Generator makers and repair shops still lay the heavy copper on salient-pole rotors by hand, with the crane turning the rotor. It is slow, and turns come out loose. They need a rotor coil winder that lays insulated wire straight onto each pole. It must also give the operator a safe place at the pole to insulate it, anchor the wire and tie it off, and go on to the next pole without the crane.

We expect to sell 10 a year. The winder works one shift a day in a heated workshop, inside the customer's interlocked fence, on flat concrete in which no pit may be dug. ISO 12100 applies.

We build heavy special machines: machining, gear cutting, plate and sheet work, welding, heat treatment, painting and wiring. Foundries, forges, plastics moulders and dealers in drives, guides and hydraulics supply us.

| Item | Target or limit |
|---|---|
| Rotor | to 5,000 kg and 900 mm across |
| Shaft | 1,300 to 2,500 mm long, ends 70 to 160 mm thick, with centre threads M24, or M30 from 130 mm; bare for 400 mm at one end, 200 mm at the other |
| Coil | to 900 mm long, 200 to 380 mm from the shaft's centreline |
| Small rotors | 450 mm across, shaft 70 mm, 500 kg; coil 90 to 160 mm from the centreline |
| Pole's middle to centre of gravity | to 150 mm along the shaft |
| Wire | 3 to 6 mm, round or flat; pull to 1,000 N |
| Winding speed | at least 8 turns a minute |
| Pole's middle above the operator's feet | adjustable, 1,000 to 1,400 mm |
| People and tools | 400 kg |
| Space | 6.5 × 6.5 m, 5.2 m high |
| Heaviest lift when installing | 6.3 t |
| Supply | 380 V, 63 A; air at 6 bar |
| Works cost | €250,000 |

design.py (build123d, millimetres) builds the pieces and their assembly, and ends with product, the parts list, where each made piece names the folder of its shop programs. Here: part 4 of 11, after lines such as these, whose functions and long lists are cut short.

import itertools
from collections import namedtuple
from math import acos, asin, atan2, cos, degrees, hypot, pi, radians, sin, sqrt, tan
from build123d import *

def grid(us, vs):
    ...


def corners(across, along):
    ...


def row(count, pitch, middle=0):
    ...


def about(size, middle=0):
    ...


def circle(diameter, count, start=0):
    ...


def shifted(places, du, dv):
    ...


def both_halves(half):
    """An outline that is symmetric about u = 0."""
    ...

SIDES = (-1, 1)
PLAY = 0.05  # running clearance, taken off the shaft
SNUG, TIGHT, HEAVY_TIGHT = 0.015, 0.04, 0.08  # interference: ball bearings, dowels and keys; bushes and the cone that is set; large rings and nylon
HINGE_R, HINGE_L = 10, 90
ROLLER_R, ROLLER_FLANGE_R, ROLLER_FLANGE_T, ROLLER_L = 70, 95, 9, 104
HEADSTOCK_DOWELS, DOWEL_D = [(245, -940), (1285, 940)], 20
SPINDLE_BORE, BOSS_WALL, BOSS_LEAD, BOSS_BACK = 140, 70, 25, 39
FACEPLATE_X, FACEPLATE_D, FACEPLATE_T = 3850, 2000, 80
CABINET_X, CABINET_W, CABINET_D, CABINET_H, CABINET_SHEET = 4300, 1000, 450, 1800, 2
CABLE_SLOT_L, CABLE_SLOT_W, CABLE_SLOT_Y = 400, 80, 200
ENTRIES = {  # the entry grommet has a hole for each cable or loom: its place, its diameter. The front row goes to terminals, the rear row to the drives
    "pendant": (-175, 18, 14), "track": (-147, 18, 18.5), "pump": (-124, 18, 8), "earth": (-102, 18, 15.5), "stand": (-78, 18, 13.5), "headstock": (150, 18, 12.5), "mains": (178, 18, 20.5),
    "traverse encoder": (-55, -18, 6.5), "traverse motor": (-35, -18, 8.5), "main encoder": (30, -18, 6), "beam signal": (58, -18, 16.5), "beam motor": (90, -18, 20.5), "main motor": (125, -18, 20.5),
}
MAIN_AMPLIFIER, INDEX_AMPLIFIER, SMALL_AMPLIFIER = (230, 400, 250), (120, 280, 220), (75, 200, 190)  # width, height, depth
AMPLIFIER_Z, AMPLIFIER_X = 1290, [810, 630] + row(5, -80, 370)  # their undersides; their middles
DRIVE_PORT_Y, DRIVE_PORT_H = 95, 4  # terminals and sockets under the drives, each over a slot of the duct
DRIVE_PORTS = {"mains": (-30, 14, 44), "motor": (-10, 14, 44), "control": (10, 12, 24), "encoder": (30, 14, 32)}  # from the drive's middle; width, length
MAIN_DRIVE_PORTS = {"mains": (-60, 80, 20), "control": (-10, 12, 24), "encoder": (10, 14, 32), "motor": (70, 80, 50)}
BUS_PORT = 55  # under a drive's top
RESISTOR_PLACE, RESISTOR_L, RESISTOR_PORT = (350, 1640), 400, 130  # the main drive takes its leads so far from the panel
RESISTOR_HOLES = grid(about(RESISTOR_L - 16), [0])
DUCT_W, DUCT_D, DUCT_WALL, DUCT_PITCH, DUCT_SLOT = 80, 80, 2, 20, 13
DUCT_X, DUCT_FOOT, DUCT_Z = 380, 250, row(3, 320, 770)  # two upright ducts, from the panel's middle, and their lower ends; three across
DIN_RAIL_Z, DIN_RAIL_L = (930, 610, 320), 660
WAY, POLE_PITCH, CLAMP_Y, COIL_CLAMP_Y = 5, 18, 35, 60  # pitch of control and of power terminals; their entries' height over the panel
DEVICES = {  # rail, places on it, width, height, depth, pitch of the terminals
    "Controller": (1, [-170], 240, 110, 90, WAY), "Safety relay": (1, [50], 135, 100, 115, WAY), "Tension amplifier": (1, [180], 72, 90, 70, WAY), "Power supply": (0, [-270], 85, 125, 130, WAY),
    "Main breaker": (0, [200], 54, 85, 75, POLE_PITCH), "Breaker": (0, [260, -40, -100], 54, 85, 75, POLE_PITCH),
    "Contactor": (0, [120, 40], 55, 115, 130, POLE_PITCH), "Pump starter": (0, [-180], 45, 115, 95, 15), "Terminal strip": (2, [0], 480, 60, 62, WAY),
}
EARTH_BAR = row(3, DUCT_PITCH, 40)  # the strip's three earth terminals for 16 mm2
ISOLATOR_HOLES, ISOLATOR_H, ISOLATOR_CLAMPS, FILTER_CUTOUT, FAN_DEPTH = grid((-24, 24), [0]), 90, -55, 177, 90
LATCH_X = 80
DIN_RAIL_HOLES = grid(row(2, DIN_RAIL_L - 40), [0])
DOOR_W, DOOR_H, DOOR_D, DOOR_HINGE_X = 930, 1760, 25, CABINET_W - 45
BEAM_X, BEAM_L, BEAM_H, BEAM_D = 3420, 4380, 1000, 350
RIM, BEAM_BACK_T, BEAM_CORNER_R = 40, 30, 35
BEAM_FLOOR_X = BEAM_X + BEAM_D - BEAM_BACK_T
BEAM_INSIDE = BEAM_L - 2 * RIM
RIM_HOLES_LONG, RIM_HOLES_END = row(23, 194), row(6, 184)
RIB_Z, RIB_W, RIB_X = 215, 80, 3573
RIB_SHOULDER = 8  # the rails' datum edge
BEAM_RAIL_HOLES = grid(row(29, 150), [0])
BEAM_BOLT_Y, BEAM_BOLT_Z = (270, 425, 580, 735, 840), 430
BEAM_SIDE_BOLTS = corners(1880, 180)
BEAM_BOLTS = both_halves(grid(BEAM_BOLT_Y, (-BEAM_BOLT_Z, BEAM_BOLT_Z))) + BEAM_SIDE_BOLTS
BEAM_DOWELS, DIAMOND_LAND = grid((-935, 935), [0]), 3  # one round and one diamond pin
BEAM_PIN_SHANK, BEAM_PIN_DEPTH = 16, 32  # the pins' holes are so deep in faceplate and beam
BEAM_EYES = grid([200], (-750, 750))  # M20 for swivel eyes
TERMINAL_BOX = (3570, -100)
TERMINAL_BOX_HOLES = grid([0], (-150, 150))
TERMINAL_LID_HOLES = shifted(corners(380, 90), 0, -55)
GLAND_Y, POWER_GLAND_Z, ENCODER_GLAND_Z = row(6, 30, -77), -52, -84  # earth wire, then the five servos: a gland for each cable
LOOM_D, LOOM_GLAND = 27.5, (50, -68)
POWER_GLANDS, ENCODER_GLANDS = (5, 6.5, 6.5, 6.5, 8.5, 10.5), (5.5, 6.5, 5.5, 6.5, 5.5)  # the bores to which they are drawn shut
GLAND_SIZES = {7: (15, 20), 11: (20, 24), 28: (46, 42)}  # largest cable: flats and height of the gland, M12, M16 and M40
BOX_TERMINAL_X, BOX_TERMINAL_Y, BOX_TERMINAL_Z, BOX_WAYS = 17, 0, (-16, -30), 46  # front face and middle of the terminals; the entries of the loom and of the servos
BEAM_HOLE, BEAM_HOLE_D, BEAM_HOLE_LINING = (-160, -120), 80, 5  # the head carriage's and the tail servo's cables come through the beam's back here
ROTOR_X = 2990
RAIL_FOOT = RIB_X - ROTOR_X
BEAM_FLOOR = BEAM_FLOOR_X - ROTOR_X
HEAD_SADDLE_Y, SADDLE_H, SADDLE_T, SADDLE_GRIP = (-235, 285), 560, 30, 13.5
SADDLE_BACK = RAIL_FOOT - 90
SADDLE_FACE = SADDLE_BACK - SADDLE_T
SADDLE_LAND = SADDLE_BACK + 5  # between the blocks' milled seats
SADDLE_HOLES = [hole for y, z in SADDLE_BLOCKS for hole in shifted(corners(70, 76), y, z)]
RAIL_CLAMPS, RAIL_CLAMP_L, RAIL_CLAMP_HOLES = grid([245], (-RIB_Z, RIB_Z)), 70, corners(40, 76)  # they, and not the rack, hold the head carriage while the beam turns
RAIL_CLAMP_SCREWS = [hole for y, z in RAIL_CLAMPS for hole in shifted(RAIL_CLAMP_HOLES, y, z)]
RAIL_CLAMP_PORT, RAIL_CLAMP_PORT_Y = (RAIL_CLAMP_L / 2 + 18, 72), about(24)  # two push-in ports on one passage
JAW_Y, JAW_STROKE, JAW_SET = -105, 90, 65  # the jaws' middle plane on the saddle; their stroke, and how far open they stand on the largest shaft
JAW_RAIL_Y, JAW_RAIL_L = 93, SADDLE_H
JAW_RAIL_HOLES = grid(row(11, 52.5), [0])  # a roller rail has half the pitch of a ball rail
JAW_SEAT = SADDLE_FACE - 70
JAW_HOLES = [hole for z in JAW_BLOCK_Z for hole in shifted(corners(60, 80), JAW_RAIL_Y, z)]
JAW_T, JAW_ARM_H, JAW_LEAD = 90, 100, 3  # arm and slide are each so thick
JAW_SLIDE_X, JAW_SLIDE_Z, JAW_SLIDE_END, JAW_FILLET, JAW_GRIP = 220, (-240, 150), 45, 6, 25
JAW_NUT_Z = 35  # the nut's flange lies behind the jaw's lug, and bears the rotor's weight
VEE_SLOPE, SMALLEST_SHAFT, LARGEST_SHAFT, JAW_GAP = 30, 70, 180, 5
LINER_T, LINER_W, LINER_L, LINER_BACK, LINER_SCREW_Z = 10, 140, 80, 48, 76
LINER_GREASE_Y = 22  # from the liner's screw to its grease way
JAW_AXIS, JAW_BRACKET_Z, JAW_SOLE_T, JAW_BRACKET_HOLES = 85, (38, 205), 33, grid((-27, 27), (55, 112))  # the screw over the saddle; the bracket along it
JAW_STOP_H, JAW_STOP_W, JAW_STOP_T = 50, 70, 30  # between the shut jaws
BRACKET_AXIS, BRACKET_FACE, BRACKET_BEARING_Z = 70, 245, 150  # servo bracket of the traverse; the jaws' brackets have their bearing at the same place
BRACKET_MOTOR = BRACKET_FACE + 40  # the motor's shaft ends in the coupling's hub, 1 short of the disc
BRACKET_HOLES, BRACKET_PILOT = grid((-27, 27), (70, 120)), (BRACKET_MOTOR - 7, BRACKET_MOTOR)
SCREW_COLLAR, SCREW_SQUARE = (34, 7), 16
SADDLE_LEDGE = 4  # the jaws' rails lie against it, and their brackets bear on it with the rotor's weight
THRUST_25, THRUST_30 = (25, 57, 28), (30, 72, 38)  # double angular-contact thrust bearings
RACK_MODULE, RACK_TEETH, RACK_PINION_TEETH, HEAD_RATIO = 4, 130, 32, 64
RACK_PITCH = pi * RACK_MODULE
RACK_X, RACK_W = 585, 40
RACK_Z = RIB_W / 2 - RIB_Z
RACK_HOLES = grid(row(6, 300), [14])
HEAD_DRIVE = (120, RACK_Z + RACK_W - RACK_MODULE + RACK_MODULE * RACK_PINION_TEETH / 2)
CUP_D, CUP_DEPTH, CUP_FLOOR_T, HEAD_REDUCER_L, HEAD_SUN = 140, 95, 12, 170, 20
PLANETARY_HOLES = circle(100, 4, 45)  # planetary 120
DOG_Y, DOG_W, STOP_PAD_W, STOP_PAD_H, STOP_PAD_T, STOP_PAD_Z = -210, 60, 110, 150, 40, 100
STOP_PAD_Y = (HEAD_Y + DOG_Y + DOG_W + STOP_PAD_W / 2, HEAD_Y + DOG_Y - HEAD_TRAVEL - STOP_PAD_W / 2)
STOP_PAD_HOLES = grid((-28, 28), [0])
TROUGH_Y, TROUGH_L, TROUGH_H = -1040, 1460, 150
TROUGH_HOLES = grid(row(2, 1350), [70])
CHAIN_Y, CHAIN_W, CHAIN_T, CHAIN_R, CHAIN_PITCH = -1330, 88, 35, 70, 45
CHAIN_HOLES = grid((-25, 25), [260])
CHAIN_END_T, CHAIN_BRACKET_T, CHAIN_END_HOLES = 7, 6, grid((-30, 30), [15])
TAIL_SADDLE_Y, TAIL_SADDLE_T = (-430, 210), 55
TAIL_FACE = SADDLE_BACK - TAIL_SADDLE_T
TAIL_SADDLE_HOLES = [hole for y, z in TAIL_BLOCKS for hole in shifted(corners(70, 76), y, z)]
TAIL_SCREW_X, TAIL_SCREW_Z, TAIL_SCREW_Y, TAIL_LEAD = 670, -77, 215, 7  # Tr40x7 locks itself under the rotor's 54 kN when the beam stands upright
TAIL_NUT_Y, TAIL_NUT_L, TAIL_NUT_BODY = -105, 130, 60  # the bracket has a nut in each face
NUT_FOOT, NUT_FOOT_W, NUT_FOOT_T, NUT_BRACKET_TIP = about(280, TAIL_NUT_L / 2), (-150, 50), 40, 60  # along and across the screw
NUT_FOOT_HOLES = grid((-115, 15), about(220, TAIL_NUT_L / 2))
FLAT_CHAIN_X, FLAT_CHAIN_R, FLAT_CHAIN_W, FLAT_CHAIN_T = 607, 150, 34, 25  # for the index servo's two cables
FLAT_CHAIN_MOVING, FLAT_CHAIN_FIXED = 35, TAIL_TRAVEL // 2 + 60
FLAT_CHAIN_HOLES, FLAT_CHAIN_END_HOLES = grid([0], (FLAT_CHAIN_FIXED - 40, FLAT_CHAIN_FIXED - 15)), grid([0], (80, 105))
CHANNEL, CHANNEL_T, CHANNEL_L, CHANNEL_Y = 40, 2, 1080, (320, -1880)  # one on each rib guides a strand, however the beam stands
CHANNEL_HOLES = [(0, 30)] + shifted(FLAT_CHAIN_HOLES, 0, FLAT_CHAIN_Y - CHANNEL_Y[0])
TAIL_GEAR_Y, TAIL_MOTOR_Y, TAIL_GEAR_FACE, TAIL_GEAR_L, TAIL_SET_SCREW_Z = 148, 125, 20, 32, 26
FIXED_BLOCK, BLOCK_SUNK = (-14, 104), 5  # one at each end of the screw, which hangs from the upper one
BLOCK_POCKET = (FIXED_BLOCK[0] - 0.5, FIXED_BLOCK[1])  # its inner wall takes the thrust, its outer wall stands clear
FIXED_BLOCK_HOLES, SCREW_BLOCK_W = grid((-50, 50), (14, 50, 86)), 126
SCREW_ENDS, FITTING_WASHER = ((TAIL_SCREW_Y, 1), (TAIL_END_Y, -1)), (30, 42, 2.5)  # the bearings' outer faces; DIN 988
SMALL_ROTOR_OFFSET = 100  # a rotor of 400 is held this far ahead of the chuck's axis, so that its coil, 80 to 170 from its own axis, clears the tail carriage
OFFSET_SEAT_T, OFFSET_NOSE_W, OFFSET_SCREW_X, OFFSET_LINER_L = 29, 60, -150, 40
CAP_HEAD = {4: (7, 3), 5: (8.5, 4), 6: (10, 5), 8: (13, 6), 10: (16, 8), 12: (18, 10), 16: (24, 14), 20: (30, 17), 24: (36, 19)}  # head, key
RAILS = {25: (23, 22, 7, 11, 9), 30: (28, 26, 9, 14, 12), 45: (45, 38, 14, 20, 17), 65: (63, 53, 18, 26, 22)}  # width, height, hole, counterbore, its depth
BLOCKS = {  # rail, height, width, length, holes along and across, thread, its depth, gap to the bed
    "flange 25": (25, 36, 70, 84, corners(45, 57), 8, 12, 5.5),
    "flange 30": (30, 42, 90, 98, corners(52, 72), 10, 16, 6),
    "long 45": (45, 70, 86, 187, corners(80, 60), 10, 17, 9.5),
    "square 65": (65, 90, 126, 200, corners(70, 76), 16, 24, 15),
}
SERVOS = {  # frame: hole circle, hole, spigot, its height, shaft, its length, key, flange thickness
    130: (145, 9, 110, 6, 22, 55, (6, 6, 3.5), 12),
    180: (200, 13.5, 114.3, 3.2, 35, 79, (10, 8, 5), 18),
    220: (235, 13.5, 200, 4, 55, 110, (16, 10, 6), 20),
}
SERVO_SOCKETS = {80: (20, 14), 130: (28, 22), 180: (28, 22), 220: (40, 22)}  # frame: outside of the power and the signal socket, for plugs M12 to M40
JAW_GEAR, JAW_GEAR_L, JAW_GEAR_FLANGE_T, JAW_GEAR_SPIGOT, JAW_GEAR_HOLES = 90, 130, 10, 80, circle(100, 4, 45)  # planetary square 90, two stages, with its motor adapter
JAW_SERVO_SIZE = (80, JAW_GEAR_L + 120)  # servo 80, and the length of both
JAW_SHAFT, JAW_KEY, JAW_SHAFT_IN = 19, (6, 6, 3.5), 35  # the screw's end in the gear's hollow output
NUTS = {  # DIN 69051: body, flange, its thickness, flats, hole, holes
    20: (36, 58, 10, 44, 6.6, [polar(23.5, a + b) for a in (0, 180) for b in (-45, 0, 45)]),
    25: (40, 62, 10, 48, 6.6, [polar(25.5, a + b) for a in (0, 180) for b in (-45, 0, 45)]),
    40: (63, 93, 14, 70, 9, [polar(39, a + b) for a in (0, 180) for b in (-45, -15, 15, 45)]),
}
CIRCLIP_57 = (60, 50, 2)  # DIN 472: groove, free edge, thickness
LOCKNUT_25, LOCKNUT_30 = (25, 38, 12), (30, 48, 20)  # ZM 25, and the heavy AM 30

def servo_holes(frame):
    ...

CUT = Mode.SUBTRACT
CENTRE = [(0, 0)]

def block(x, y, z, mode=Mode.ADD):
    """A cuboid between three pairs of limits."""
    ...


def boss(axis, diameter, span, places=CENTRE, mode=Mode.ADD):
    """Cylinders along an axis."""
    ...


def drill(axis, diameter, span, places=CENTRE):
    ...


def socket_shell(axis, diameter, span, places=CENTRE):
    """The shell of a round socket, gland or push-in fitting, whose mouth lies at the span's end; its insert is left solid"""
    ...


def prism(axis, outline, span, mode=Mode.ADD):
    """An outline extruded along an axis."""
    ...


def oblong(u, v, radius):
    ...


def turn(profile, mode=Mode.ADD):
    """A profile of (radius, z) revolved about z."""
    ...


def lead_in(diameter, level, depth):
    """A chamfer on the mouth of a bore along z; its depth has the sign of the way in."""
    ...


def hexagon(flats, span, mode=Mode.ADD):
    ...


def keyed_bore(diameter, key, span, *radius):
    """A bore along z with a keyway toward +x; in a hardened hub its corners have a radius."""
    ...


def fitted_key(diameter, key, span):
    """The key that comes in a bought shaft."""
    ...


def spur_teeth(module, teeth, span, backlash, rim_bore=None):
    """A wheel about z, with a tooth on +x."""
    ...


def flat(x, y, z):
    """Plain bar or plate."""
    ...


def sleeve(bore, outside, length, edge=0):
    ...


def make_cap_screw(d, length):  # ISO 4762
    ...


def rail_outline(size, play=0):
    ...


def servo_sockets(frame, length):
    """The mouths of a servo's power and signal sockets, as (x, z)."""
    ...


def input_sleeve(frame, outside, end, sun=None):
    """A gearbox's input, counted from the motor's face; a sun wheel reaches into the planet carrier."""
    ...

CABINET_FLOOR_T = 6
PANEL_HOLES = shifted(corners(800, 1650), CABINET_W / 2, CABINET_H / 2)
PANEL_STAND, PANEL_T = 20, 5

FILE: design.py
def make_cabinet_front():
    with BuildPart() as front:
        block((0, CABINET_W), (0, CABINET_SHEET), (0, CABINET_H))
        prism("Y", oblong((45, CABINET_W - 72), (50, CABINET_H - 50), 10), (0, CABINET_SHEET), CUT)
    return front.part


def make_hinge_post():
    return flat((CABINET_W - 35, CABINET_W - 5), (0, DOOR_D), (20, CABINET_H - 20))


def make_cabinet_door():
    """A tray with four folded edges and open corners; its outer face lies at y = 0."""
    t = CABINET_SHEET

    def folded(size):
        return both_halves([(size / 2, 0, 2 * t), (size / 2, -DOOR_D), (size / 2 - t, -DOOR_D), (size / 2 - t, -t, t)])

    with BuildPart() as door:
        prism("Z", folded(DOOR_W), about(DOOR_H - 6 * t))
        prism("X", [(v, u, *r) for u, v, *r in folded(DOOR_H)], about(DOOR_W - 6 * t))
        drill("Y", 22.5, (-t, 0), [(LATCH_X - DOOR_HINGE_X + HINGE_R + DOOR_W / 2, 0)])
    return door.part


def make_door_seal():
    """Stuck into the door. The hollow foam is 32 high and is squeezed to 24; it is drawn solid, as it sits"""
    def outline(inset):
        return oblong(about(DOOR_W - 2 * inset), about(DOOR_H - 2 * inset), 30 - inset)

    with BuildPart() as seal:
        for insets, span in (((4.5, 20.5), (4 - DOOR_D, -CABINET_SHEET)), ((9, 16), (-1 - DOOR_D, 4 - DOOR_D))):
            prism("Y", outline(insets[0]), span)
            prism("Y", outline(insets[1]), span, CUT)
    return seal.part


def make_entry_grommet():
    """It shuts the slot in the cabinet's floor and grips each cable."""
    with BuildPart() as grommet:
        prism("Z", oblong(about(CABLE_SLOT_L - 0.2), about(CABLE_SLOT_W - 0.2), 20), (-CABINET_FLOOR_T, 0))
        prism("Z", oblong(about(CABLE_SLOT_L + 20), about(CABLE_SLOT_W + 20), 30), (0, 6))
        for x, y, d in ENTRIES.values():
            drill("Z", d, (-CABINET_FLOOR_T, 6), [(x, y)])
    return grommet.part


STUD_SEAT = 7


def make_earth_stud():
    """On a welding pad. A ring terminal lies between its two nuts."""
    with BuildPart() as stud:
        boss("Z", 30, (0, 2))
        boss("Z", 6, (0, 20))
        hexagon(10, (2, STUD_SEAT))
        hexagon(10, (STUD_SEAT + 2, STUD_SEAT + 7))
    return stud.part


def make_fence_socket():  # 22 device, for the interlock of the site's fence
    with BuildPart() as socket:
        turn([(0, -30), (11, -30), (11, 0), (14, 0), (14, 4), (8, 4), (8, 16), (6, 16), (6, 6), (4, 6), (4, 14), (0, 14)])
    return socket.part


def make_latch_housing():
    with BuildPart() as housing:
        turn([(6 + PLAY, -18), (11, -18), (11, 0), (14, 0), (14, 4), (6 + PLAY, 4)])
    return housing.part


LATCH_GRIP = DOOR_D + CABINET_SHEET + 0.5


def make_latch_knob():
    with BuildPart() as knob:
        turn([(0, -LATCH_GRIP), (9, -LATCH_GRIP), (9, -18 - PLAY), (6, -18 - PLAY), (6, 4 + PLAY), (12, 4 + PLAY), (12, 16), (0, 16)])
        drill("Z", 17, (6, 16))  # only the cabinet key reaches the pin and its two bits
        boss("Z", 5, (6, 15))
        block(about(12), about(2), (6, 12))
        block(about(8), about(8), (-LATCH_GRIP - 3.5, -LATCH_GRIP))
        drill("Z", 5, (-LATCH_GRIP - 3.5, 9 - LATCH_GRIP))
    return knob.part


def make_latch_tongue():
    with BuildPart() as tongue:
        prism("Z", oblong((-12, 52), about(24), 6), (-4, 0))
        block(about(8.1), about(8.1), (-4, 0), CUT)
        for side in SIDES:
            prism("X", [(side * 2, 0), (side * 12, -1.8), (side * 12, 0)], (22, 52), CUT)  # ramps draw the door onto its seal
        prism("Y", [(39, 0), (52, -2), (52, 0)], about(24), CUT)
        turn([(0, -5), (7, -5), (7, -4), (2.5, -4), (2.5, 6), (0, 6)])  # the latch's own screw, in one piece with it
        hexagon(8, (-8.5, -5))
    return tongue.part


def make_air_filter(depth):
    """A louvred filter that snaps into a wall at z = 0; the deep one holds the fan."""
    half = FILTER_CUTOUT / 2 - 0.1
    with BuildPart() as unit:
        prism("Z", oblong(about(204), about(204), 8), (0, 12))
        block(about(2 * half), about(2 * half), (-20, 0))
        prism("Y", both_halves([(half + 0.7, -CABINET_SHEET - PLAY), (half, -8)]), about(40))
        boss("Z", 160, (-depth, 0))
        drill("Z", 152, (-depth, -10))
        boss("Z", 60, (-depth, 0))
        with Locations(grid([0], row(9, 19))):
            block(about(170), about(12), (4, 12), CUT)
    return unit.part


def make_isolator():
    """Behind a wall whose outer face lies at z = 0."""
    with BuildPart() as switch:
        block(about(76), about(ISOLATOR_H), (-80, -CABINET_SHEET))
        for side in SIDES:  # three poles and an earth terminal
            drill("Y", 10, about(16, side * ISOLATOR_H / 2), grid(row(4, POLE_PITCH), [ISOLATOR_CLAMPS]))
        drill("Z", 4, (-16, -CABINET_SHEET), ISOLATOR_HOLES)
    return switch.part


def make_isolator_handle():
    with BuildPart() as handle:
        prism("Z", oblong(about(66), about(66), 6), (0, 5))
        boss("Z", 38, (0, 16))
        boss("Z", 22, (-CABINET_SHEET, 0))
        prism("Z", oblong(about(12), about(58), 4), (12, 36))
        drill("Z", 4.5, (0, 5), ISOLATOR_HOLES)
    return handle.part


def make_panel_stand():
    return sleeve(8, 30, PANEL_STAND)


def amplifier_holes(size):
    return grid([0] if size[0] < 150 else about(size[0] - 50), about(size[1] + 20))


AMPLIFIER_SIZES = [MAIN_AMPLIFIER, INDEX_AMPLIFIER] + 5 * [SMALL_AMPLIFIER]
AMPLIFIER_PLACES = [(x, AMPLIFIER_Z + size[1] / 2) for size, x in zip(AMPLIFIER_SIZES, AMPLIFIER_X)]
AMPLIFIER_HOLES = [hole for size, place in zip(AMPLIFIER_SIZES, AMPLIFIER_PLACES) for hole in shifted(amplifier_holes(size), *place)] + shifted(RESISTOR_HOLES, *RESISTOR_PLACE)
CROSS_DUCT_L, UPRIGHT_DUCT_L = 2 * DUCT_X - DUCT_W, DUCT_Z[2] + DUCT_W / 2 - DUCT_FOOT
UPRIGHT_DUCT_Z, DUCT_RIVETS = DUCT_FOOT + UPRIGHT_DUCT_L / 2, row(3, 280)
DUCT_HOLES = shifted(grid(DUCT_RIVETS, DUCT_Z) + shifted(grid(about(2 * DUCT_X), DUCT_RIVETS), 0, UPRIGHT_DUCT_Z), CABINET_W / 2, 0)
DIN_RAIL_PLACES = [hole for z in DIN_RAIL_Z for hole in shifted(DIN_RAIL_HOLES, CABINET_W / 2, z)]


def make_mounting_panel():
    with BuildPart() as panel:
        block(about(850, CABINET_W / 2), (0, PANEL_T), about(1685, CABINET_H / 2))
        drill("Y", 9, (0, PANEL_T), PANEL_HOLES)
        drill("Y", 5, (0, PANEL_T), AMPLIFIER_HOLES + DIN_RAIL_PLACES)
        drill("Y", 6.5, (0, PANEL_T), DUCT_HOLES)
    return panel.part


def wiring_duct(length, branches=()):
    """Along x on a panel at y = 0, with its cover and push-in rivets. Fingers are broken out where other ducts join."""
    slots, rivet = (10, DUCT_D - 8), (-PANEL_T - 6, 0)
    with BuildPart() as duct:
        prism("X", [(0, -DUCT_W / 2), (DUCT_D, -DUCT_W / 2, 3), (DUCT_D, DUCT_W / 2, 3), (0, DUCT_W / 2)], about(length - 1))
        block(about(length), (DUCT_WALL, DUCT_D - DUCT_WALL), about(DUCT_W - 2 * DUCT_WALL), CUT)
        with Locations(grid(row(round(length / DUCT_PITCH) - 1, DUCT_PITCH), [0])):
            block(about(DUCT_SLOT), slots, about(DUCT_W), CUT)
        for x in branches:
            block(about(4 * DUCT_PITCH, x), (DUCT_WALL, DUCT_D - DUCT_WALL), about(2 * DUCT_W), CUT)
        boss("Y", 6.4, rivet, grid(DUCT_RIVETS, [0]))
        with Locations([Location((x, -PANEL_T - PLAY, 0), (90, 0, 0)) for x in DUCT_RIVETS]):
            Cone(3.75, 3.25, 4, align=(Align.CENTER, Align.CENTER, Align.MIN))
        block(about(length), rivet, about(2.4), CUT)
    return duct.part


def make_cross_duct():
    return wiring_duct(CROSS_DUCT_L)


def make_upright_duct():
    return wiring_duct(UPRIGHT_DUCT_L, [z - UPRIGHT_DUCT_Z for z in DUCT_Z])


def make_braking_resistor():
    with BuildPart() as resistor:
        block(about(RESISTOR_L), (0, 3), about(40))
        prism("X", [(0, -30), (30, -26), (30, 26), (0, 30)], about(RESISTOR_L - 35))
        with Locations([(0, 0, z) for z in row(6, 8)]):
            block(about(RESISTOR_L), (27, 30), about(3), CUT)  # cooling ribs
        drill("Y", 5.5, (0, 3), RESISTOR_HOLES)
    return resistor.part


def drive_ports(size):
    return MAIN_DRIVE_PORTS if size == MAIN_AMPLIFIER else DRIVE_PORTS


def make_servo_drive(size):
    width, height, depth = size
    with BuildPart() as drive:
        block(about(width), (0, 3), about(height + 40))
        prism("Y", oblong(about(width), about(height), 4), (0, depth - 15))
        for x, across, along in drive_ports(size).values():
            block(about(across, x), about(along, DRIVE_PORT_Y), (-height / 2 - DRIVE_PORT_H, 0))
        block(about(40), (depth - 16, depth), (height / 2 - 32, height / 2 - 14), CUT)  # display
        block(about(46), (0, depth - 9), about(16, height / 2 - BUS_PORT))
        with Locations([(x, 0, height / 2 - BUS_PORT) for x in about(24)]):
            block(about(12), (depth - 22, depth), about(7), CUT)  # bus sockets RJ45, in and out
            block(about(6), (depth - 22, depth), (-6, 0), CUT)
        with Locations(grid(row(width // 15 - 1, 15), [0])):
            block(about(9), (8, 60), about(height), CUT)  # heat sink
        drill("Y", 5.5, (0, 3), amplifier_holes(size))
    return drive.part


def make_din_rail():  # EN 60715 TH 35 x 7.5
    half = [(13.5, 0), (13.5, 6.5), (17.5, 6.5), (17.5, 7.5), (12.5, 7.5), (12.5, 1)]
    with BuildPart() as rail:
        prism("X", [(y, z) for z, y in both_halves(half)], about(DIN_RAIL_L))
        drill("Y", 5.5, (0, 1), DIN_RAIL_HOLES)
    return rail.part


def make_rail_device(name):
    """Switchgear that snaps on a TH 35 rail. Wires enter from above and below; their screws are on the shoulders."""
    width, height, depth, pitch = DEVICES[name][2:]
    clip = [(17.6, 7.5), (17.6, 6.45), (16.9, 6.45), (18, 4.5), (19, 4.5), (19, 7.5)]
    half = clip + [(height / 2, 7.5), (height / 2, 0.7 * depth), (height / 4, 0.7 * depth), (height / 4, depth)]
    clamps = [(0.6 * pitch, row(width // pitch if pitch > WAY else (width - 4) // (4 * WAY) * 4, pitch))]
    if name == "Terminal strip":
        clamps = [(0.6 * WAY, [x for x in clamps[0][1] if min(abs(x - earth) for earth in EARTH_BAR) > 2 * WAY]), (10, EARTH_BAR)]
    with BuildPart() as device:
        prism("X", [(y, z) for z, y in both_halves(half)], about(width))
        for (d, places), side in grid(clamps, SIDES):
            drill("Y", 0.7 * d, (0.7 * depth - 3, depth), grid(places, [side * 0.38 * height]))
            drill("Z", d, about(8, side * height / 2), grid(places, [CLAMP_Y]))
    return device.part


def make_mains_plug():  # IEC 60309, 63 A
    with BuildPart() as plug:
        turn([(0, 0), (22, 0), (26, 45), (42, 80), (42, 170), (55, 170), (55, 195), (35, 195), (35, 260), (31, 260), (31, 200), (0, 200)])
        boss("Z", 8, (200, 250), circle(36.5, 5))
    return plug.part


# ---- Beam
BEAM_WALL_D = BEAM_D - BEAM_BACK_T
BEAM_CABLE_SLOT = oblong(about(70, -180), about(32, 400), 15)
STOP_PAD_PLACES = [hole for y in STOP_PAD_Y for hole in shifted(STOP_PAD_HOLES, y, STOP_PAD_Z)]
SCREW_BLOCK_PLACES = [(start + way * along, TAIL_SCREW_Z + across) for start, way in SCREW_ENDS for across, along in FIXED_BLOCK_HOLES]
BEAM_POCKETS = [(oblong(sorted(start + way * y for y in BLOCK_POCKET), about(SCREW_BLOCK_W + 26, TAIL_SCREW_Z), 12), BLOCK_SUNK) for start, way in SCREW_ENDS]

BEAM_POCKETS += [(oblong(about(32, TAIL_GEAR_Y + TAIL_GEAR_FACE / 2), about(120, TAIL_SCREW_Z), 12), 15)]  # for the screw's blocks and gear


def make_beam_back():
    through = (0, BEAM_BACK_T)
    with BuildPart() as plate:
        prism("X", oblong(about(BEAM_L), about(BEAM_H), BEAM_CORNER_R), through)
        drill("X", 26, through, BEAM_BOLTS)
        drill("X", SPINDLE_BORE, through)
        prism("X", BEAM_CABLE_SLOT, through, CUT)
        drill("X", BEAM_HOLE_D, through, [BEAM_HOLE])
        drill("X", 12, through, STOP_PAD_PLACES + SCREW_BLOCK_PLACES)
        drill("X", 6, (0, 14), shifted(TROUGH_HOLES, TROUGH_Y, RACK_Z))
        for outline, depth in BEAM_POCKETS:
            prism("X", outline, (0, depth), CUT)
    return plate.part


def make_beam_grommet():
    """It lines the hole in the beam's back, whose inner face lies at z = 0."""
    r, bore = BEAM_HOLE_D / 2 - 0.1, BEAM_HOLE_D / 2 - BEAM_HOLE_LINING
    with BuildPart() as grommet:
        turn([(bore, 0, 3), (r, 0), (r, BEAM_BACK_T), (r + 6, BEAM_BACK_T), (r + 6, BEAM_BACK_T + 3), (bore, BEAM_BACK_T + 3, 4)])
    return grommet.part


def make_beam_wall():
    """Its outer face lies at z = 0."""
    with BuildPart() as wall:
        block((0, BEAM_WALL_D), about(BEAM_INSIDE), (0, RIM))
        drill("X", 10, (0, 25), grid(RIM_HOLES_LONG, [RIM / 2]))
        drill("Z", 8, (0, 20), shifted(TERMINAL_BOX_HOLES, TERMINAL_BOX[0] - BEAM_X, TERMINAL_BOX[1]))
        drill("Z", 20, (0, 25), BEAM_EYES)
    return wall.part


def make_beam_end():
    with BuildPart() as wall:
        prism("X", [(0, -BEAM_H / 2), (RIM, -BEAM_H / 2, BEAM_CORNER_R), (RIM, BEAM_H / 2, BEAM_CORNER_R), (0, BEAM_H / 2)], (0, BEAM_WALL_D))
        drill("X", 10, (0, 25), grid([RIM / 2], RIM_HOLES_END))
    return wall.part


CHAIN_X = BEAM_FLOOR_X - 55


def make_beam_rib():  # bed of a size 65 rail
    """It is welded on with stock; both beds, shoulders and rows of holes are cut in one set-up of the stress-relieved beam."""
    chains = shifted(CHAIN_HOLES, CHAIN_X - RIB_X, CHAIN_Y) + [hole for y in CHANNEL_Y for hole in shifted(CHANNEL_HOLES, FLAT_CHAIN_X - RAIL_FOOT, y)]
    with BuildPart() as rib:
        block((0, BEAM_FLOOR_X - RIB_X), about(BEAM_INSIDE), about(RIB_W))
        block((-RIB_SHOULDER, 0), about(BEAM_INSIDE), (RAILS[65][0] / 2, RIB_W / 2))
        drill("X", 16, (0, 35), BEAM_RAIL_HOLES)
        drill("Z", 6, (RIB_W / 2 - 18, RIB_W / 2), chains)
    return rib.part


BEAM_SEAT_T = FACEPLATE_X - BEAM_X - BEAM_D


def beam_seat(y, z, holes):
    """A machined bar by which the beam lies on the faceplate, inside the rollers' flanges."""
    with BuildPart() as bar:
        block(about(BEAM_SEAT_T), y, z)
        boss("X", FACEPLATE_D - 2 * (ROLLER_FLANGE_R - ROLLER_R) - 6, about(BEAM_SEAT_T), mode=Mode.INTERSECT)
        drill("X", 26, about(BEAM_SEAT_T), holes)
    return bar.part


def make_long_beam_seat():
    return beam_seat((BEAM_BOLT_Y[0] - 35, FACEPLATE_D / 2), about(70, BEAM_BOLT_Z), grid(BEAM_BOLT_Y, [BEAM_BOLT_Z]))


def make_short_beam_seat():
    with BuildPart() as bar:
        add(beam_seat((880, FACEPLATE_D / 2), about(260), BEAM_SIDE_BOLTS[2:]))
        drill("X", DOWEL_D, (BEAM_SEAT_T / 2 - BEAM_PIN_DEPTH, BEAM_SEAT_T / 2), BEAM_DOWELS[1:])
    return bar.part


def make_stop_pad():
    with BuildPart() as pad:
        prism("X", oblong(about(STOP_PAD_W), about(STOP_PAD_H), 22), (-STOP_PAD_T, 0))
        drill("X", 13.5, (-STOP_PAD_T, 0), STOP_PAD_HOLES)
        drill("X", 20, (-STOP_PAD_T, 10 - STOP_PAD_T), STOP_PAD_HOLES)
        drill("X", 14, (-STOP_PAD_T, 0), corners(30, 116))
    return pad.part


def make_rack():
    length, root = RACK_TEETH * RACK_PITCH, RACK_W - 2.25 * RACK_MODULE
    tip_half = RACK_PITCH / 4 - RACK_MODULE * tan(radians(20)) - 0.05
    root_half = tip_half + 2.25 * RACK_MODULE * tan(radians(20))
    teeth = [corner for y in row(RACK_TEETH, RACK_PITCH) for corner in ((y - root_half, root), (y - tip_half, RACK_W), (y + tip_half, RACK_W), (y + root_half, root))]
    with BuildPart() as rack:
        prism("X", [(length / 2, root), (length / 2, 0), (-length / 2, 0), (-length / 2, root)] + teeth, (0, RACK_W))
        drill("X", 9, (0, RACK_W), RACK_HOLES)
        drill("X", 15, (0, 9), RACK_HOLES)
    return rack.part


def make_rack_bar():
    with BuildPart() as bar:
        block((0, 20), about(1640), (0, 30))
        drill("X", 8, (0, 20), RACK_HOLES)
    return bar.part


def make_chain_trough():
    with BuildPart() as trough:
        prism("Y", [(-100, 0), (0, 0, 4), (0, TROUGH_H), (-2, TROUGH_H), (-2, 2, 2), (-100, 2)], about(TROUGH_L))
        drill("X", 6.6, (-2, 0), TROUGH_HOLES)
        drill("X", 56, (-2, 0), shifted(BEAM_SIDE_BOLTS[:1], -TROUGH_Y, -RACK_Z))  # clears a bolt's head
        drill("Z", 6.6, (0, 2), shifted(CHAIN_HOLES, CHAIN_X - BEAM_FLOOR_X, CHAIN_Y - TROUGH_Y))
    return trough.part


CHAIN_UPPER, CHAIN_LOWER = 23 * CHAIN_PITCH, 6 * CHAIN_PITCH + 10


def make_cable_chain():
    """From the middle of its loop; drawn at rest, as one piece, and without the upper strand's snap-in bars"""
    r = CHAIN_R - CHAIN_T / 2
    with BuildPart() as chain:
        with BuildLine(Plane.YZ) as way:
            Line((CHAIN_UPPER, r), (0, r))
            ThreePointArc((0, r), (-r, 0), (0, -r))
            Line((0, -r), (CHAIN_LOWER, -r))
        with BuildSketch(Plane.XZ.offset(-CHAIN_UPPER)) as link:
            with Locations((0, r)):
                Rectangle(CHAIN_W, CHAIN_T)
                Rectangle(75, 25, mode=CUT)
        sweep(link.sketch, way.line)
        block(about(75), (0, CHAIN_UPPER), (r, CHAIN_R), CUT)
        with Locations(grid(about(CHAIN_W), range(0, CHAIN_UPPER, CHAIN_PITCH))):
            block(about(8), about(6), about(2 * CHAIN_R), CUT)  # link joints
        drill("Z", 6.6, (-CHAIN_R, 0), CHAIN_HOLES)
        drill("Z", 12, (5 - CHAIN_R, 0), CHAIN_HOLES)
    return chain.part


def tie_comb(middle, teeth, y, span):
    """Hammer-head teeth from y[0] to y[1], to which the cables are strapped."""
    with Locations(grid(row(teeth, 12, middle), [0])):
        block(about(5), y, span)
        block(about(9), about(4, y[1]), span)


def make_chain_end():
    """The chain's moving connector; the last link ends at y = 0, under z = 0."""
    with BuildPart() as end:
        block(about(CHAIN_W + 8), (-40, 35), (0.2, CHAIN_END_T))
        for x in about(CHAIN_W + 4.2):
            prism("X", [(-40, 1), (-40, -29, 12), (0, -29), (25, 1)], about(3.8, x))
        tie_comb(0, 6, (35, 53), (0.2, CHAIN_END_T))
        drill("Z", 6, (0, CHAIN_END_T), CHAIN_END_HOLES)
    return end.part


def make_chain_bracket():
    root = ROTOR_X + SADDLE_LAND - CHAIN_X
    with BuildPart() as bracket:
        prism("Z", [(root, 0), (48, 0, 5), (48, 32, 5), (-60, 32), (root, 70)], (0, CHAIN_BRACKET_T))
        drill("Z", 6.6, (0, CHAIN_BRACKET_T), CHAIN_END_HOLES)
    return bracket.part


def make_chain_channel():
    with BuildPart() as channel:
        block((0, CHANNEL_L), about(CHANNEL), (0, CHANNEL))
        block((0, CHANNEL_L), about(CHANNEL - 2 * CHANNEL_T), (CHANNEL_T, CHANNEL), CUT)
        drill("Z", 6.6, (0, CHANNEL_T), [(along, across) for across, along in CHANNEL_HOLES])
    return channel.part


FLAT_CHAIN_H = FLAT_CHAIN_R + FLAT_CHAIN_T / 2


def make_flat_chain():
    """From the middle of its loop; drawn at rest, as one piece"""
    r = FLAT_CHAIN_R
    with BuildPart() as chain:
        with BuildLine(Plane.YZ) as way:
            Line((FLAT_CHAIN_MOVING, r), (0, r))
            ThreePointArc((0, r), (-r, 0), (0, -r))
            Line((0, -r), (FLAT_CHAIN_FIXED, -r))
        with BuildSketch(Plane.XZ.offset(-FLAT_CHAIN_MOVING)) as link:
            with Locations((0, r)):
                Rectangle(FLAT_CHAIN_W, FLAT_CHAIN_T)
                Rectangle(25, 18, mode=CUT)
        sweep(link.sketch, way.line)
        with Locations(grid(about(FLAT_CHAIN_W), range(10, FLAT_CHAIN_FIXED, 30))):
            block(about(4), about(4), (-FLAT_CHAIN_H, 0), CUT)  # link joints
        drill("Z", 6.6, (-FLAT_CHAIN_H, 0), FLAT_CHAIN_HOLES)
        drill("Z", 12, (3 - FLAT_CHAIN_H, 0), FLAT_CHAIN_HOLES)
    return chain.part


NUT_BRACKET_TOP = TAIL_SCREW_Z - NUT_FOOT_W[0]


def make_flat_chain_end():
    """The flat chain's moving connector. It stands on the nut bracket; the last link ends at y = 0."""
    top, half = RACK_Z + CHANNEL_T + 2 * FLAT_CHAIN_R - NUT_BRACKET_TOP - 0.2, FLAT_CHAIN_W / 2
    with BuildPart() as end:
        prism("X", [(-30, top), (44, top), (44, 4), (118, 4), (118, 0), (40, 0), (40, top - 4), (-30, top - 4)], (-half - 4, half + 4))
        for side in SIDES:
            block((side * (half + 0.2), side * (half + 4)), (-30, 0), (top, top + 6))
        tie_comb(0, 2, (44, 62), (top - 4, top))
        drill("Z", 6.6, (0, 4), FLAT_CHAIN_END_HOLES)
    return end.part


def make_terminal_box():
    """It hangs under z = 0 and opens toward -x."""
    with BuildPart() as box:
        prism("X", oblong(about(400), (-110, 0), 6), about(100))
        prism("X", oblong(about(364), (-107, -3), 4), (-50, 47), CUT)
        drill("Z", 9, (-3, 0), TERMINAL_BOX_HOLES)
        glands = [(LOOM_D, *LOOM_GLAND)] + [(d, y, POWER_GLAND_Z) for d, y in zip(POWER_GLANDS, GLAND_Y)] + [(d, y, ENCODER_GLAND_Z) for d, y in zip(ENCODER_GLANDS, GLAND_Y[1:])]
        for d, y, z in glands:  # they seal and grip the cables; in one piece with the box
            (flats, height), place = GLAND_SIZES[min(size for size in GLAND_SIZES if size >= d)], (y - TERMINAL_BOX[1], z)
            for span in ((43, 54), (50 + 0.4 * height, 50 + 0.8 * height)):
                prism("X", shifted(circle(flats / cos(radians(30)), 6), *place), span)
            boss("X", flats - 3, (50, 50 + height), [place])
            drill("X", d, (43, 50 + height), [place])
        block((BOX_TERMINAL_X, 47), about((BOX_WAYS + 2) * WAY, BOX_TERMINAL_Y), about(28, sum(BOX_TERMINAL_Z) / 2))  # push-in terminals, entered from the front
        drill("X", 3.5, (BOX_TERMINAL_X, BOX_TERMINAL_X + 8), grid(row(BOX_WAYS, WAY, BOX_TERMINAL_Y), BOX_TERMINAL_Z))
        drill("X", 4, (-50, -35), TERMINAL_LID_HOLES)
    return box.part


def make_terminal_lid():
    with BuildPart() as lid:
        prism("X", oblong(about(400), (-110, 0), 6), (-53, -50))
        with Locations(heads("-X", -53, TERMINAL_LID_HOLES)):
            add(make_cap_screw(4, 12))  # its captive screws, in one piece with it
    return lid.part


# ---- Head carriage and jaws
SADDLE_PLATE_T = SADDLE_LAND - SADDLE_FACE
SADDLE_LAND_H = 2 * RIB_Z - BLOCKS["square 65"][2]


def saddle(span, thickness, holes):
    """Its face lies at x = 0; the guide blocks behind it bear against the land between them."""
    with BuildPart() as plate:
        prism("X", oblong(span, about(SADDLE_H), 10), (0, thickness))
        block((0, thickness + SADDLE_LAND - SADDLE_BACK), span, about(SADDLE_LAND_H))
        drill("X", 17.5, (0, thickness), holes)
        drill("X", 26, (0, thickness - SADDLE_GRIP), holes)
    return plate.part


NUT_POCKET = oblong([TAIL_NUT_Y + y for y in NUT_FOOT], (TAIL_SCREW_Z - NUT_FOOT_W[1] - 13, TAIL_SCREW_Z - NUT_FOOT_W[0] + 13), 12)


def make_tail_saddle():
    """The walls of the nut bracket's pocket take the rotor's weight along the beam."""
    with BuildPart() as plate:
        add(saddle(TAIL_SADDLE_Y, TAIL_SADDLE_T, TAIL_SADDLE_HOLES))
        prism("X", NUT_POCKET, (TAIL_SADDLE_T, SADDLE_LAND - TAIL_FACE), CUT)
        drill("X", 20, (TAIL_SADDLE_T - 36, TAIL_SADDLE_T), [(TAIL_NUT_Y + along, TAIL_SCREW_Z - across) for across, along in NUT_FOOT_HOLES])
    return plate.part


JAW_RIB_Y = about(2 * JAW_RAIL_Y - RAILS[45][0], JAW_Y)


def make_head_saddle():  # rail bed 45
    with BuildPart() as plate:
        add(saddle(HEAD_SADDLE_Y, SADDLE_T, SADDLE_HOLES))
        block((-SADDLE_LEDGE, 0), JAW_RIB_Y, about(SADDLE_H))
        for s in SIDES:
            block((-SADDLE_LEDGE, 0), JAW_RIB_Y, [s * z for z in JAW_BRACKET_Z], CUT)
        drill("X", 26, (-SADDLE_LEDGE, 0), SADDLE_HOLES)
        drill("X", CUP_D, (0, SADDLE_PLATE_T), [HEAD_DRIVE])
        drill("X", 12, (0, SADDLE_PLATE_T), [(JAW_Y + s * JAW_RAIL_Y, z) for s in SIDES for z, _ in JAW_RAIL_HOLES])
        drill("X", 12, (0, SADDLE_PLATE_T), [(JAW_Y + y, s * z) for s in SIDES for y, z in JAW_BRACKET_HOLES])
        drill("X", 11, (0, SADDLE_T), RAIL_CLAMP_SCREWS)
        drill("X", 18, (0, SADDLE_T - SADDLE_GRIP), RAIL_CLAMP_SCREWS)
    return plate.part


def make_jaw_stop():
    return flat((-JAW_STOP_H, 0), about(JAW_STOP_W), about(JAW_STOP_T))


def make_rail_clamp():
    """Springs wedge its shoes onto the rail's flanks; air opens it."""
    size, height, width, *_, gap = BLOCKS["square 65"]
    with BuildPart() as clamp:
        block(about(RAIL_CLAMP_L), about(width), (gap, height))
        boss("X", 40, (-RAIL_CLAMP_L / 2, RAIL_CLAMP_L / 2 + 90), grid((-54, 54), [42]))  # pistons and spring pots
        socket_shell("X", 12, (0, RAIL_CLAMP_PORT[0]), grid(RAIL_CLAMP_PORT_Y, RAIL_CLAMP_PORT[1:]))  # push-in 6; the last clamp's spare one is plugged
        prism("X", rail_outline(size, PLAY), about(RAIL_CLAMP_L), CUT)
        drill("Z", 10, (height - 20, height), RAIL_CLAMP_HOLES)
    return clamp.part


def make_reducer_cup():  # planetary 120 mount
    r, bottom = (CUP_D - 2 * PLAY) / 2, CUP_DEPTH + CUP_FLOOR_T
    with BuildPart() as cup:
        turn([(60, 2), (62, 0), (r - 1, 0), (r, 1), (r, bottom - 1), (r - 1, bottom), (40, bottom), (40, CUP_DEPTH), (60, CUP_DEPTH)])
        drill("Z", 11, (CUP_DEPTH, bottom), PLANETARY_HOLES)
    return cup.part


def make_stop_dog():
    return flat((0, BEAM_FLOOR - SADDLE_LAND - 18), (0, DOG_W), about(80))


def make_head_reducer():  # planetary 120, servo 130 input
    with BuildPart() as case:
        boss("Z", 115, (-HEAD_REDUCER_L, 0))
        boss("Z", 80, (0, 4))
        prism("Z", oblong(about(130), about(130), 13), (-HEAD_REDUCER_L, 20 - HEAD_REDUCER_L))
        drill("Z", 110, (-HEAD_REDUCER_L, 7 - HEAD_REDUCER_L))
        drill("Z", 40 + 2 * PLAY, (-HEAD_REDUCER_L, -90))
        drill("Z", 60 + 2 * PLAY, (-90, -25))
        drill("Z", 25 + 2 * PLAY, (-25, 4))
        drill("Z", 10, (-18, 0), PLANETARY_HOLES)
        drill("Z", 8, (-HEAD_REDUCER_L, 20 - HEAD_REDUCER_L), servo_holes(130))
    return case.part


KEY_25 = (8, 7, 4)
RACK_SET_SCREW = [(0, -6.5)]


def make_head_output():
    with BuildPart() as shaft:
        boss("Z", 60, (PLAY - 90, -25 - PLAY))
        boss("Z", 25, (-30, 55))
        fitted_key(25, KEY_25, (16, 52))
        drill("Z", HEAD_SUN + 0.4, (-90, HEAD_SUN - 90))
    return shaft.part


def make_head_input():
    return input_sleeve(130, 40, HEAD_REDUCER_L - 91, HEAD_SUN)


def make_rack_pinion():
    with BuildPart() as pinion:
        spur_teeth(RACK_MODULE, RACK_PINION_TEETH, (0, RACK_W), 0.1)
        boss("Z", 50, (-13, 0))
        keyed_bore(25, KEY_25, (-13, RACK_W))
        drill("X", 6, (0, 25), RACK_SET_SCREW)
    return pinion.part


JAW_SCREW_X = SADDLE_FACE - JAW_AXIS
JAW_SLIDE_Y = about(JAW_T, JAW_RAIL_Y)
JAW_ARM_Y = about(JAW_T, JAW_RAIL_Y - JAW_T)
LINER_SCREW = CENTRE
LINER_GREASE = shifted(LINER_SCREW, 0, -LINER_GREASE_Y)


def vee(behind, x=None, z=None):
    """A point on a vee of 120 degrees that lies so far behind the smallest shaft."""
    apex, slope = (SMALLEST_SHAFT / 2 + behind) / cos(radians(VEE_SLOPE)), tan(radians(VEE_SLOPE))
    return (x, apex - x * slope) if z is None else ((apex - z) / slope, z)


def vee_outline(behind):
    x, z = vee(behind, z=JAW_GAP)
    return [(-x, z), (*vee(behind, 0), 12), (x, z)]


JAW_LUG, JAW_LUG_R, JAW_TOE_L = (JAW_GAP, JAW_NUT_Z), 12, 20
JAW_HEEL, JAW_TOE = about(JAW_GEAR + 6, JAW_SCREW_X)


def jaw_outline(stock=0):
    """Arm and slide as they are cut from the plate."""
    (low, top), seat, end, lug = JAW_SLIDE_Z, JAW_SEAT + stock, JAW_SEAT - JAW_SLIDE_END, JAW_NUT_Z + stock
    return [(-90, JAW_GAP), *vee_outline(LINER_T - stock), (JAW_SLIDE_X, JAW_GAP), (end, low), (seat, low), (seat, JAW_GAP), (JAW_TOE, JAW_GAP), (JAW_TOE, lug), (seat, lug),
            (seat, top), (end, top), (JAW_SLIDE_X, JAW_ARM_H), (-35, JAW_ARM_H, 50), (-90, 60, 20)]


def jaw_reliefs():
    """What is milled away: beside the slide under and over the arm (along x); beside the arm's nose, and for the blocks (along z); for the bracket and the stop (along y)."""
    near, step, far, (low, top), out = JAW_ARM_Y[0] - 10, JAW_ARM_Y[1], JAW_SLIDE_Y[1] + 10, about(600), JAW_TOE + 30
    return ([[(near, edge), (step, edge, JAW_FILLET), (step, end), (near, end)] for edge, end in ((JAW_GAP, low), (JAW_ARM_H, top))],
            [[(-100, step), (JAW_SLIDE_X, step, JAW_FILLET - 1), (JAW_SLIDE_X, far), (-100, far)], [(JAW_SEAT, step), (out, step), (out, far), (JAW_SEAT, far)]],
            [[(JAW_HEEL, top), (JAW_HEEL, JAW_NUT_Z, JAW_LUG_R), (out, JAW_NUT_Z), (out, top)],
             [(JAW_TOE - JAW_TOE_L, 0), (out, 0), (out, JAW_STOP_T / 2), (JAW_TOE - JAW_TOE_L, JAW_STOP_T / 2, 2)]])


def make_jaw_arm():
    """Arm and slide are one piece, without a weld: their load comes and goes at each turn of the beam."""
    with BuildPart() as arm:
        prism("Y", jaw_outline(), (JAW_ARM_Y[0], JAW_SLIDE_Y[1]))
        for axis, outlines, span in zip("XZY", jaw_reliefs(), ((-100, JAW_TOE), JAW_SLIDE_Z, JAW_ARM_Y)):
            for outline in outlines:
                prism(axis, outline, span, CUT)
        drill("X", 11, (JAW_SLIDE_X, JAW_SEAT), JAW_HOLES)  # square block 45 long top
        drill("X", 18, (JAW_SLIDE_X, JAW_SEAT - JAW_GRIP), JAW_HOLES)
        drill("Z", NUTS[20][0], JAW_LUG, [(JAW_SCREW_X, 0)])  # nut housing 20
        drill("Z", 6, JAW_LUG, [(JAW_SCREW_X + v, u) for u, v in NUTS[20][5]])
        drill("Z", 9, (0, JAW_ARM_H), LINER_SCREW)
        drill("Z", 15, (LINER_SCREW_Z, JAW_ARM_H), LINER_SCREW)
        drill("Z", 6, (0, JAW_ARM_H), LINER_GREASE)
        drill("Z", 8, (JAW_ARM_H - 10, JAW_ARM_H), LINER_GREASE)
    return arm.part


def liner_outline():
    return both_halves([(LINER_W / 2, JAW_GAP), vee(LINER_T, LINER_W / 2), vee(LINER_T, z=LINER_BACK)])


def make_jaw_liner():
    """A greased shell in which the journal turns from pole to pole. A pair is bored for each journal; this is the largest."""
    with BuildPart() as liner:
        prism("Y", liner_outline(), about(LINER_L))
        drill("Y", LARGEST_SHAFT, about(LINER_L), [(0, -JAW_SET)])
        drill("Z", 8, (0, LINER_BACK), LINER_SCREW)
        drill("Z", 6, (0, LINER_BACK), LINER_GREASE)
    return liner.part


def offset_liner_outline():
    nose, back = about(SMALLEST_SHAFT + 2 * LINER_T, -SMALL_ROTOR_OFFSET)
    return liner_outline() + [(nose, JAW_GAP), (nose, JAW_GAP - JAW_SET), (back, JAW_GAP - JAW_SET)]


def make_offset_liner():
    """With the offset seat, a pair holds a small rotor ahead of the chuck's axis. Its shoulder bears on the jaw's nose."""
    with BuildPart() as liner:
        prism("Y", offset_liner_outline(), about(OFFSET_LINER_L))
        drill("Y", SMALLEST_SHAFT, about(OFFSET_LINER_L), [(-SMALL_ROTOR_OFFSET, -JAW_SET)])
        drill("Z", 8, (LINER_BACK - 22, LINER_BACK), LINER_SCREW)
    return liner.part


JAW_SOLE, JAW_OPEN_STOP, JAW_PILOT = JAW_AXIS - JAW_SOLE_T, (38, JAW_NUT_Z + JAW_STROKE), (JAW_BRACKET_Z[1] - 6, JAW_BRACKET_Z[1])


def thrust_seat():
    """The thrust bearing goes in from -z, up to a shoulder, and is held by a circlip."""
    drill("Z", THRUST_25[1] - SNUG, (BRACKET_WALL[0], BRACKET_BEARING_Z + THRUST_25[2]))
    lead_in(THRUST_25[1], BRACKET_WALL[0], 0.5)
    drill("Z", CIRCLIP_57[0], BRACKET_GROOVE)
    drill("Z", 46, BRACKET_WALL)


def make_jaw_bracket():  # planetary square 90 mount
    """The screw lies along z. The rotor's weight goes into the bearing's shoulder; the bearing's seat and the gear's pilot are ground in line. The open jaw stops on the step."""
    (toe, face), (step_x, step_z), front, wall = JAW_BRACKET_Z, JAW_OPEN_STOP, -JAW_GEAR / 2, BRACKET_WALL[0]
    with BuildPart() as bracket:
        prism("Y", [(JAW_AXIS, toe), (JAW_AXIS, face), (front, face), (front, wall), (step_x, wall), (step_x, step_z), (JAW_SOLE, step_z), (JAW_SOLE, toe)], about(JAW_GEAR))
        thrust_seat()
        drill("Z", 62, (BRACKET_WALL[1], face))
        drill("Z", JAW_GEAR_SPIGOT, JAW_PILOT)
        drill("Z", 6, (face - 14, face), JAW_GEAR_HOLES)
        drill("X", 13, (JAW_SOLE, JAW_AXIS), JAW_BRACKET_HOLES)
        drill("X", 20, (JAW_SOLE, JAW_AXIS - 20), JAW_BRACKET_HOLES)
    return bracket.part

def make_jaw_servo_case():
    """A servo on a two-stage planetary gear, whose flange face lies at z = 0."""
    (frame, length), gear, adapter, encoder = JAW_SERVO_SIZE, oblong(about(JAW_GEAR), about(JAW_GEAR), 6), 35, 30
    with BuildPart() as case:
        boss("Z", JAW_GEAR_SPIGOT, (0, 5))
        prism("Z", gear, (-JAW_GEAR_FLANGE_T, 0))
        boss("Z", JAW_GEAR - 4, (-JAW_GEAR_L, 0))
        prism("Z", gear, (-JAW_GEAR_L, adapter - JAW_GEAR_L))
        prism("Z", oblong(about(frame), about(frame), 6), (encoder - length, -JAW_GEAR_L))
        with Locations(corners(frame, frame)):
            block(about(30), about(30), (-length, -JAW_GEAR_L - 8), CUT)
        boss("Z", CAP_HEAD[6][0], (-JAW_GEAR_L - 14, -JAW_GEAR_L), circle(90, 4, 45))  # the motor's screws
        prism("Z", oblong(about(frame - 10), about(frame - 10), 20), (-length, encoder - length))
        for d, (x, z) in zip(SERVO_SOCKETS[frame], servo_sockets(frame, length)):
            socket_shell("X", d, (0, x), [(0, z)])
        drill("Z", 6.6, (-JAW_GEAR_FLANGE_T, 0), JAW_GEAR_HOLES)
        drill("Z", 35 + 2 * PLAY, (-45, 5))
        drill("Z", 60 + 2 * PLAY, (-90, -45))
    return case.part


def make_jaw_servo_shaft():
    """The planet carrier with its hollow output."""
    with BuildPart() as shaft:
        boss("Z", 35, (-50, 5))
        boss("Z", 60, (PLAY - 90, -45 - PLAY))
        keyed_bore(JAW_SHAFT, JAW_KEY, (-JAW_SHAFT_IN - 2, 5))
    return shaft.part


BRACKET_W, BRACKET_FLANGE_T, BRACKET_TOE, BRACKET_FILLET = 84, 15, 52, 11
BRACKET_WALL = (BRACKET_BEARING_Z - 7, BRACKET_BEARING_Z + THRUST_25[2] + 8)
BRACKET_GROOVE = (BRACKET_BEARING_Z - CIRCLIP_57[2] - 0.15, BRACKET_BEARING_Z)


def bracket_outline():
    sole, under = BRACKET_AXIS - 20, BRACKET_FACE - BRACKET_FLANGE_T
    return [(BRACKET_AXIS, BRACKET_TOE), (BRACKET_AXIS, BRACKET_FACE), (-65, BRACKET_FACE), (-65, under), (sole, under, BRACKET_FILLET), (sole, BRACKET_WALL[1], BRACKET_FILLET),
            (-37, BRACKET_WALL[1]), (-37, BRACKET_WALL[0]), (sole, BRACKET_WALL[0], BRACKET_FILLET), (sole, BRACKET_TOE)]


def make_servo_bracket():
    """The traverse screw lies along z, the sole at x = BRACKET_AXIS; servo 130 input."""
    flange = (BRACKET_FACE - BRACKET_FLANGE_T, BRACKET_MOTOR)
    with BuildPart() as bracket:
        prism("Y", bracket_outline(), about(BRACKET_W))
        block((-65, BRACKET_AXIS), about(130), flange)
        thrust_seat()
        drill("Z", SERVOS[130][2], BRACKET_PILOT)
        drill("Z", 62, flange)
        drill("Z", 8, (BRACKET_MOTOR - 18, BRACKET_MOTOR), servo_holes(130))
        drill("X", 13, (BRACKET_AXIS - 20, BRACKET_AXIS), BRACKET_HOLES)
    return bracket.part


LOCKNUT_SEAT = BRACKET_BEARING_Z + THRUST_25[2]


def feed_screw(diameter, tip):
    """Its collar bears on the thrust bearing. Bearing and locknut go on over the driven end."""
    boss("Z", diameter, (tip, BRACKET_BEARING_Z))
    boss("Z", SCREW_COLLAR[0], (BRACKET_BEARING_Z - SCREW_COLLAR[1], BRACKET_BEARING_Z))
    boss("Z", THRUST_25[0], (BRACKET_BEARING_Z, LOCKNUT_SEAT + LOCKNUT_25[2]))
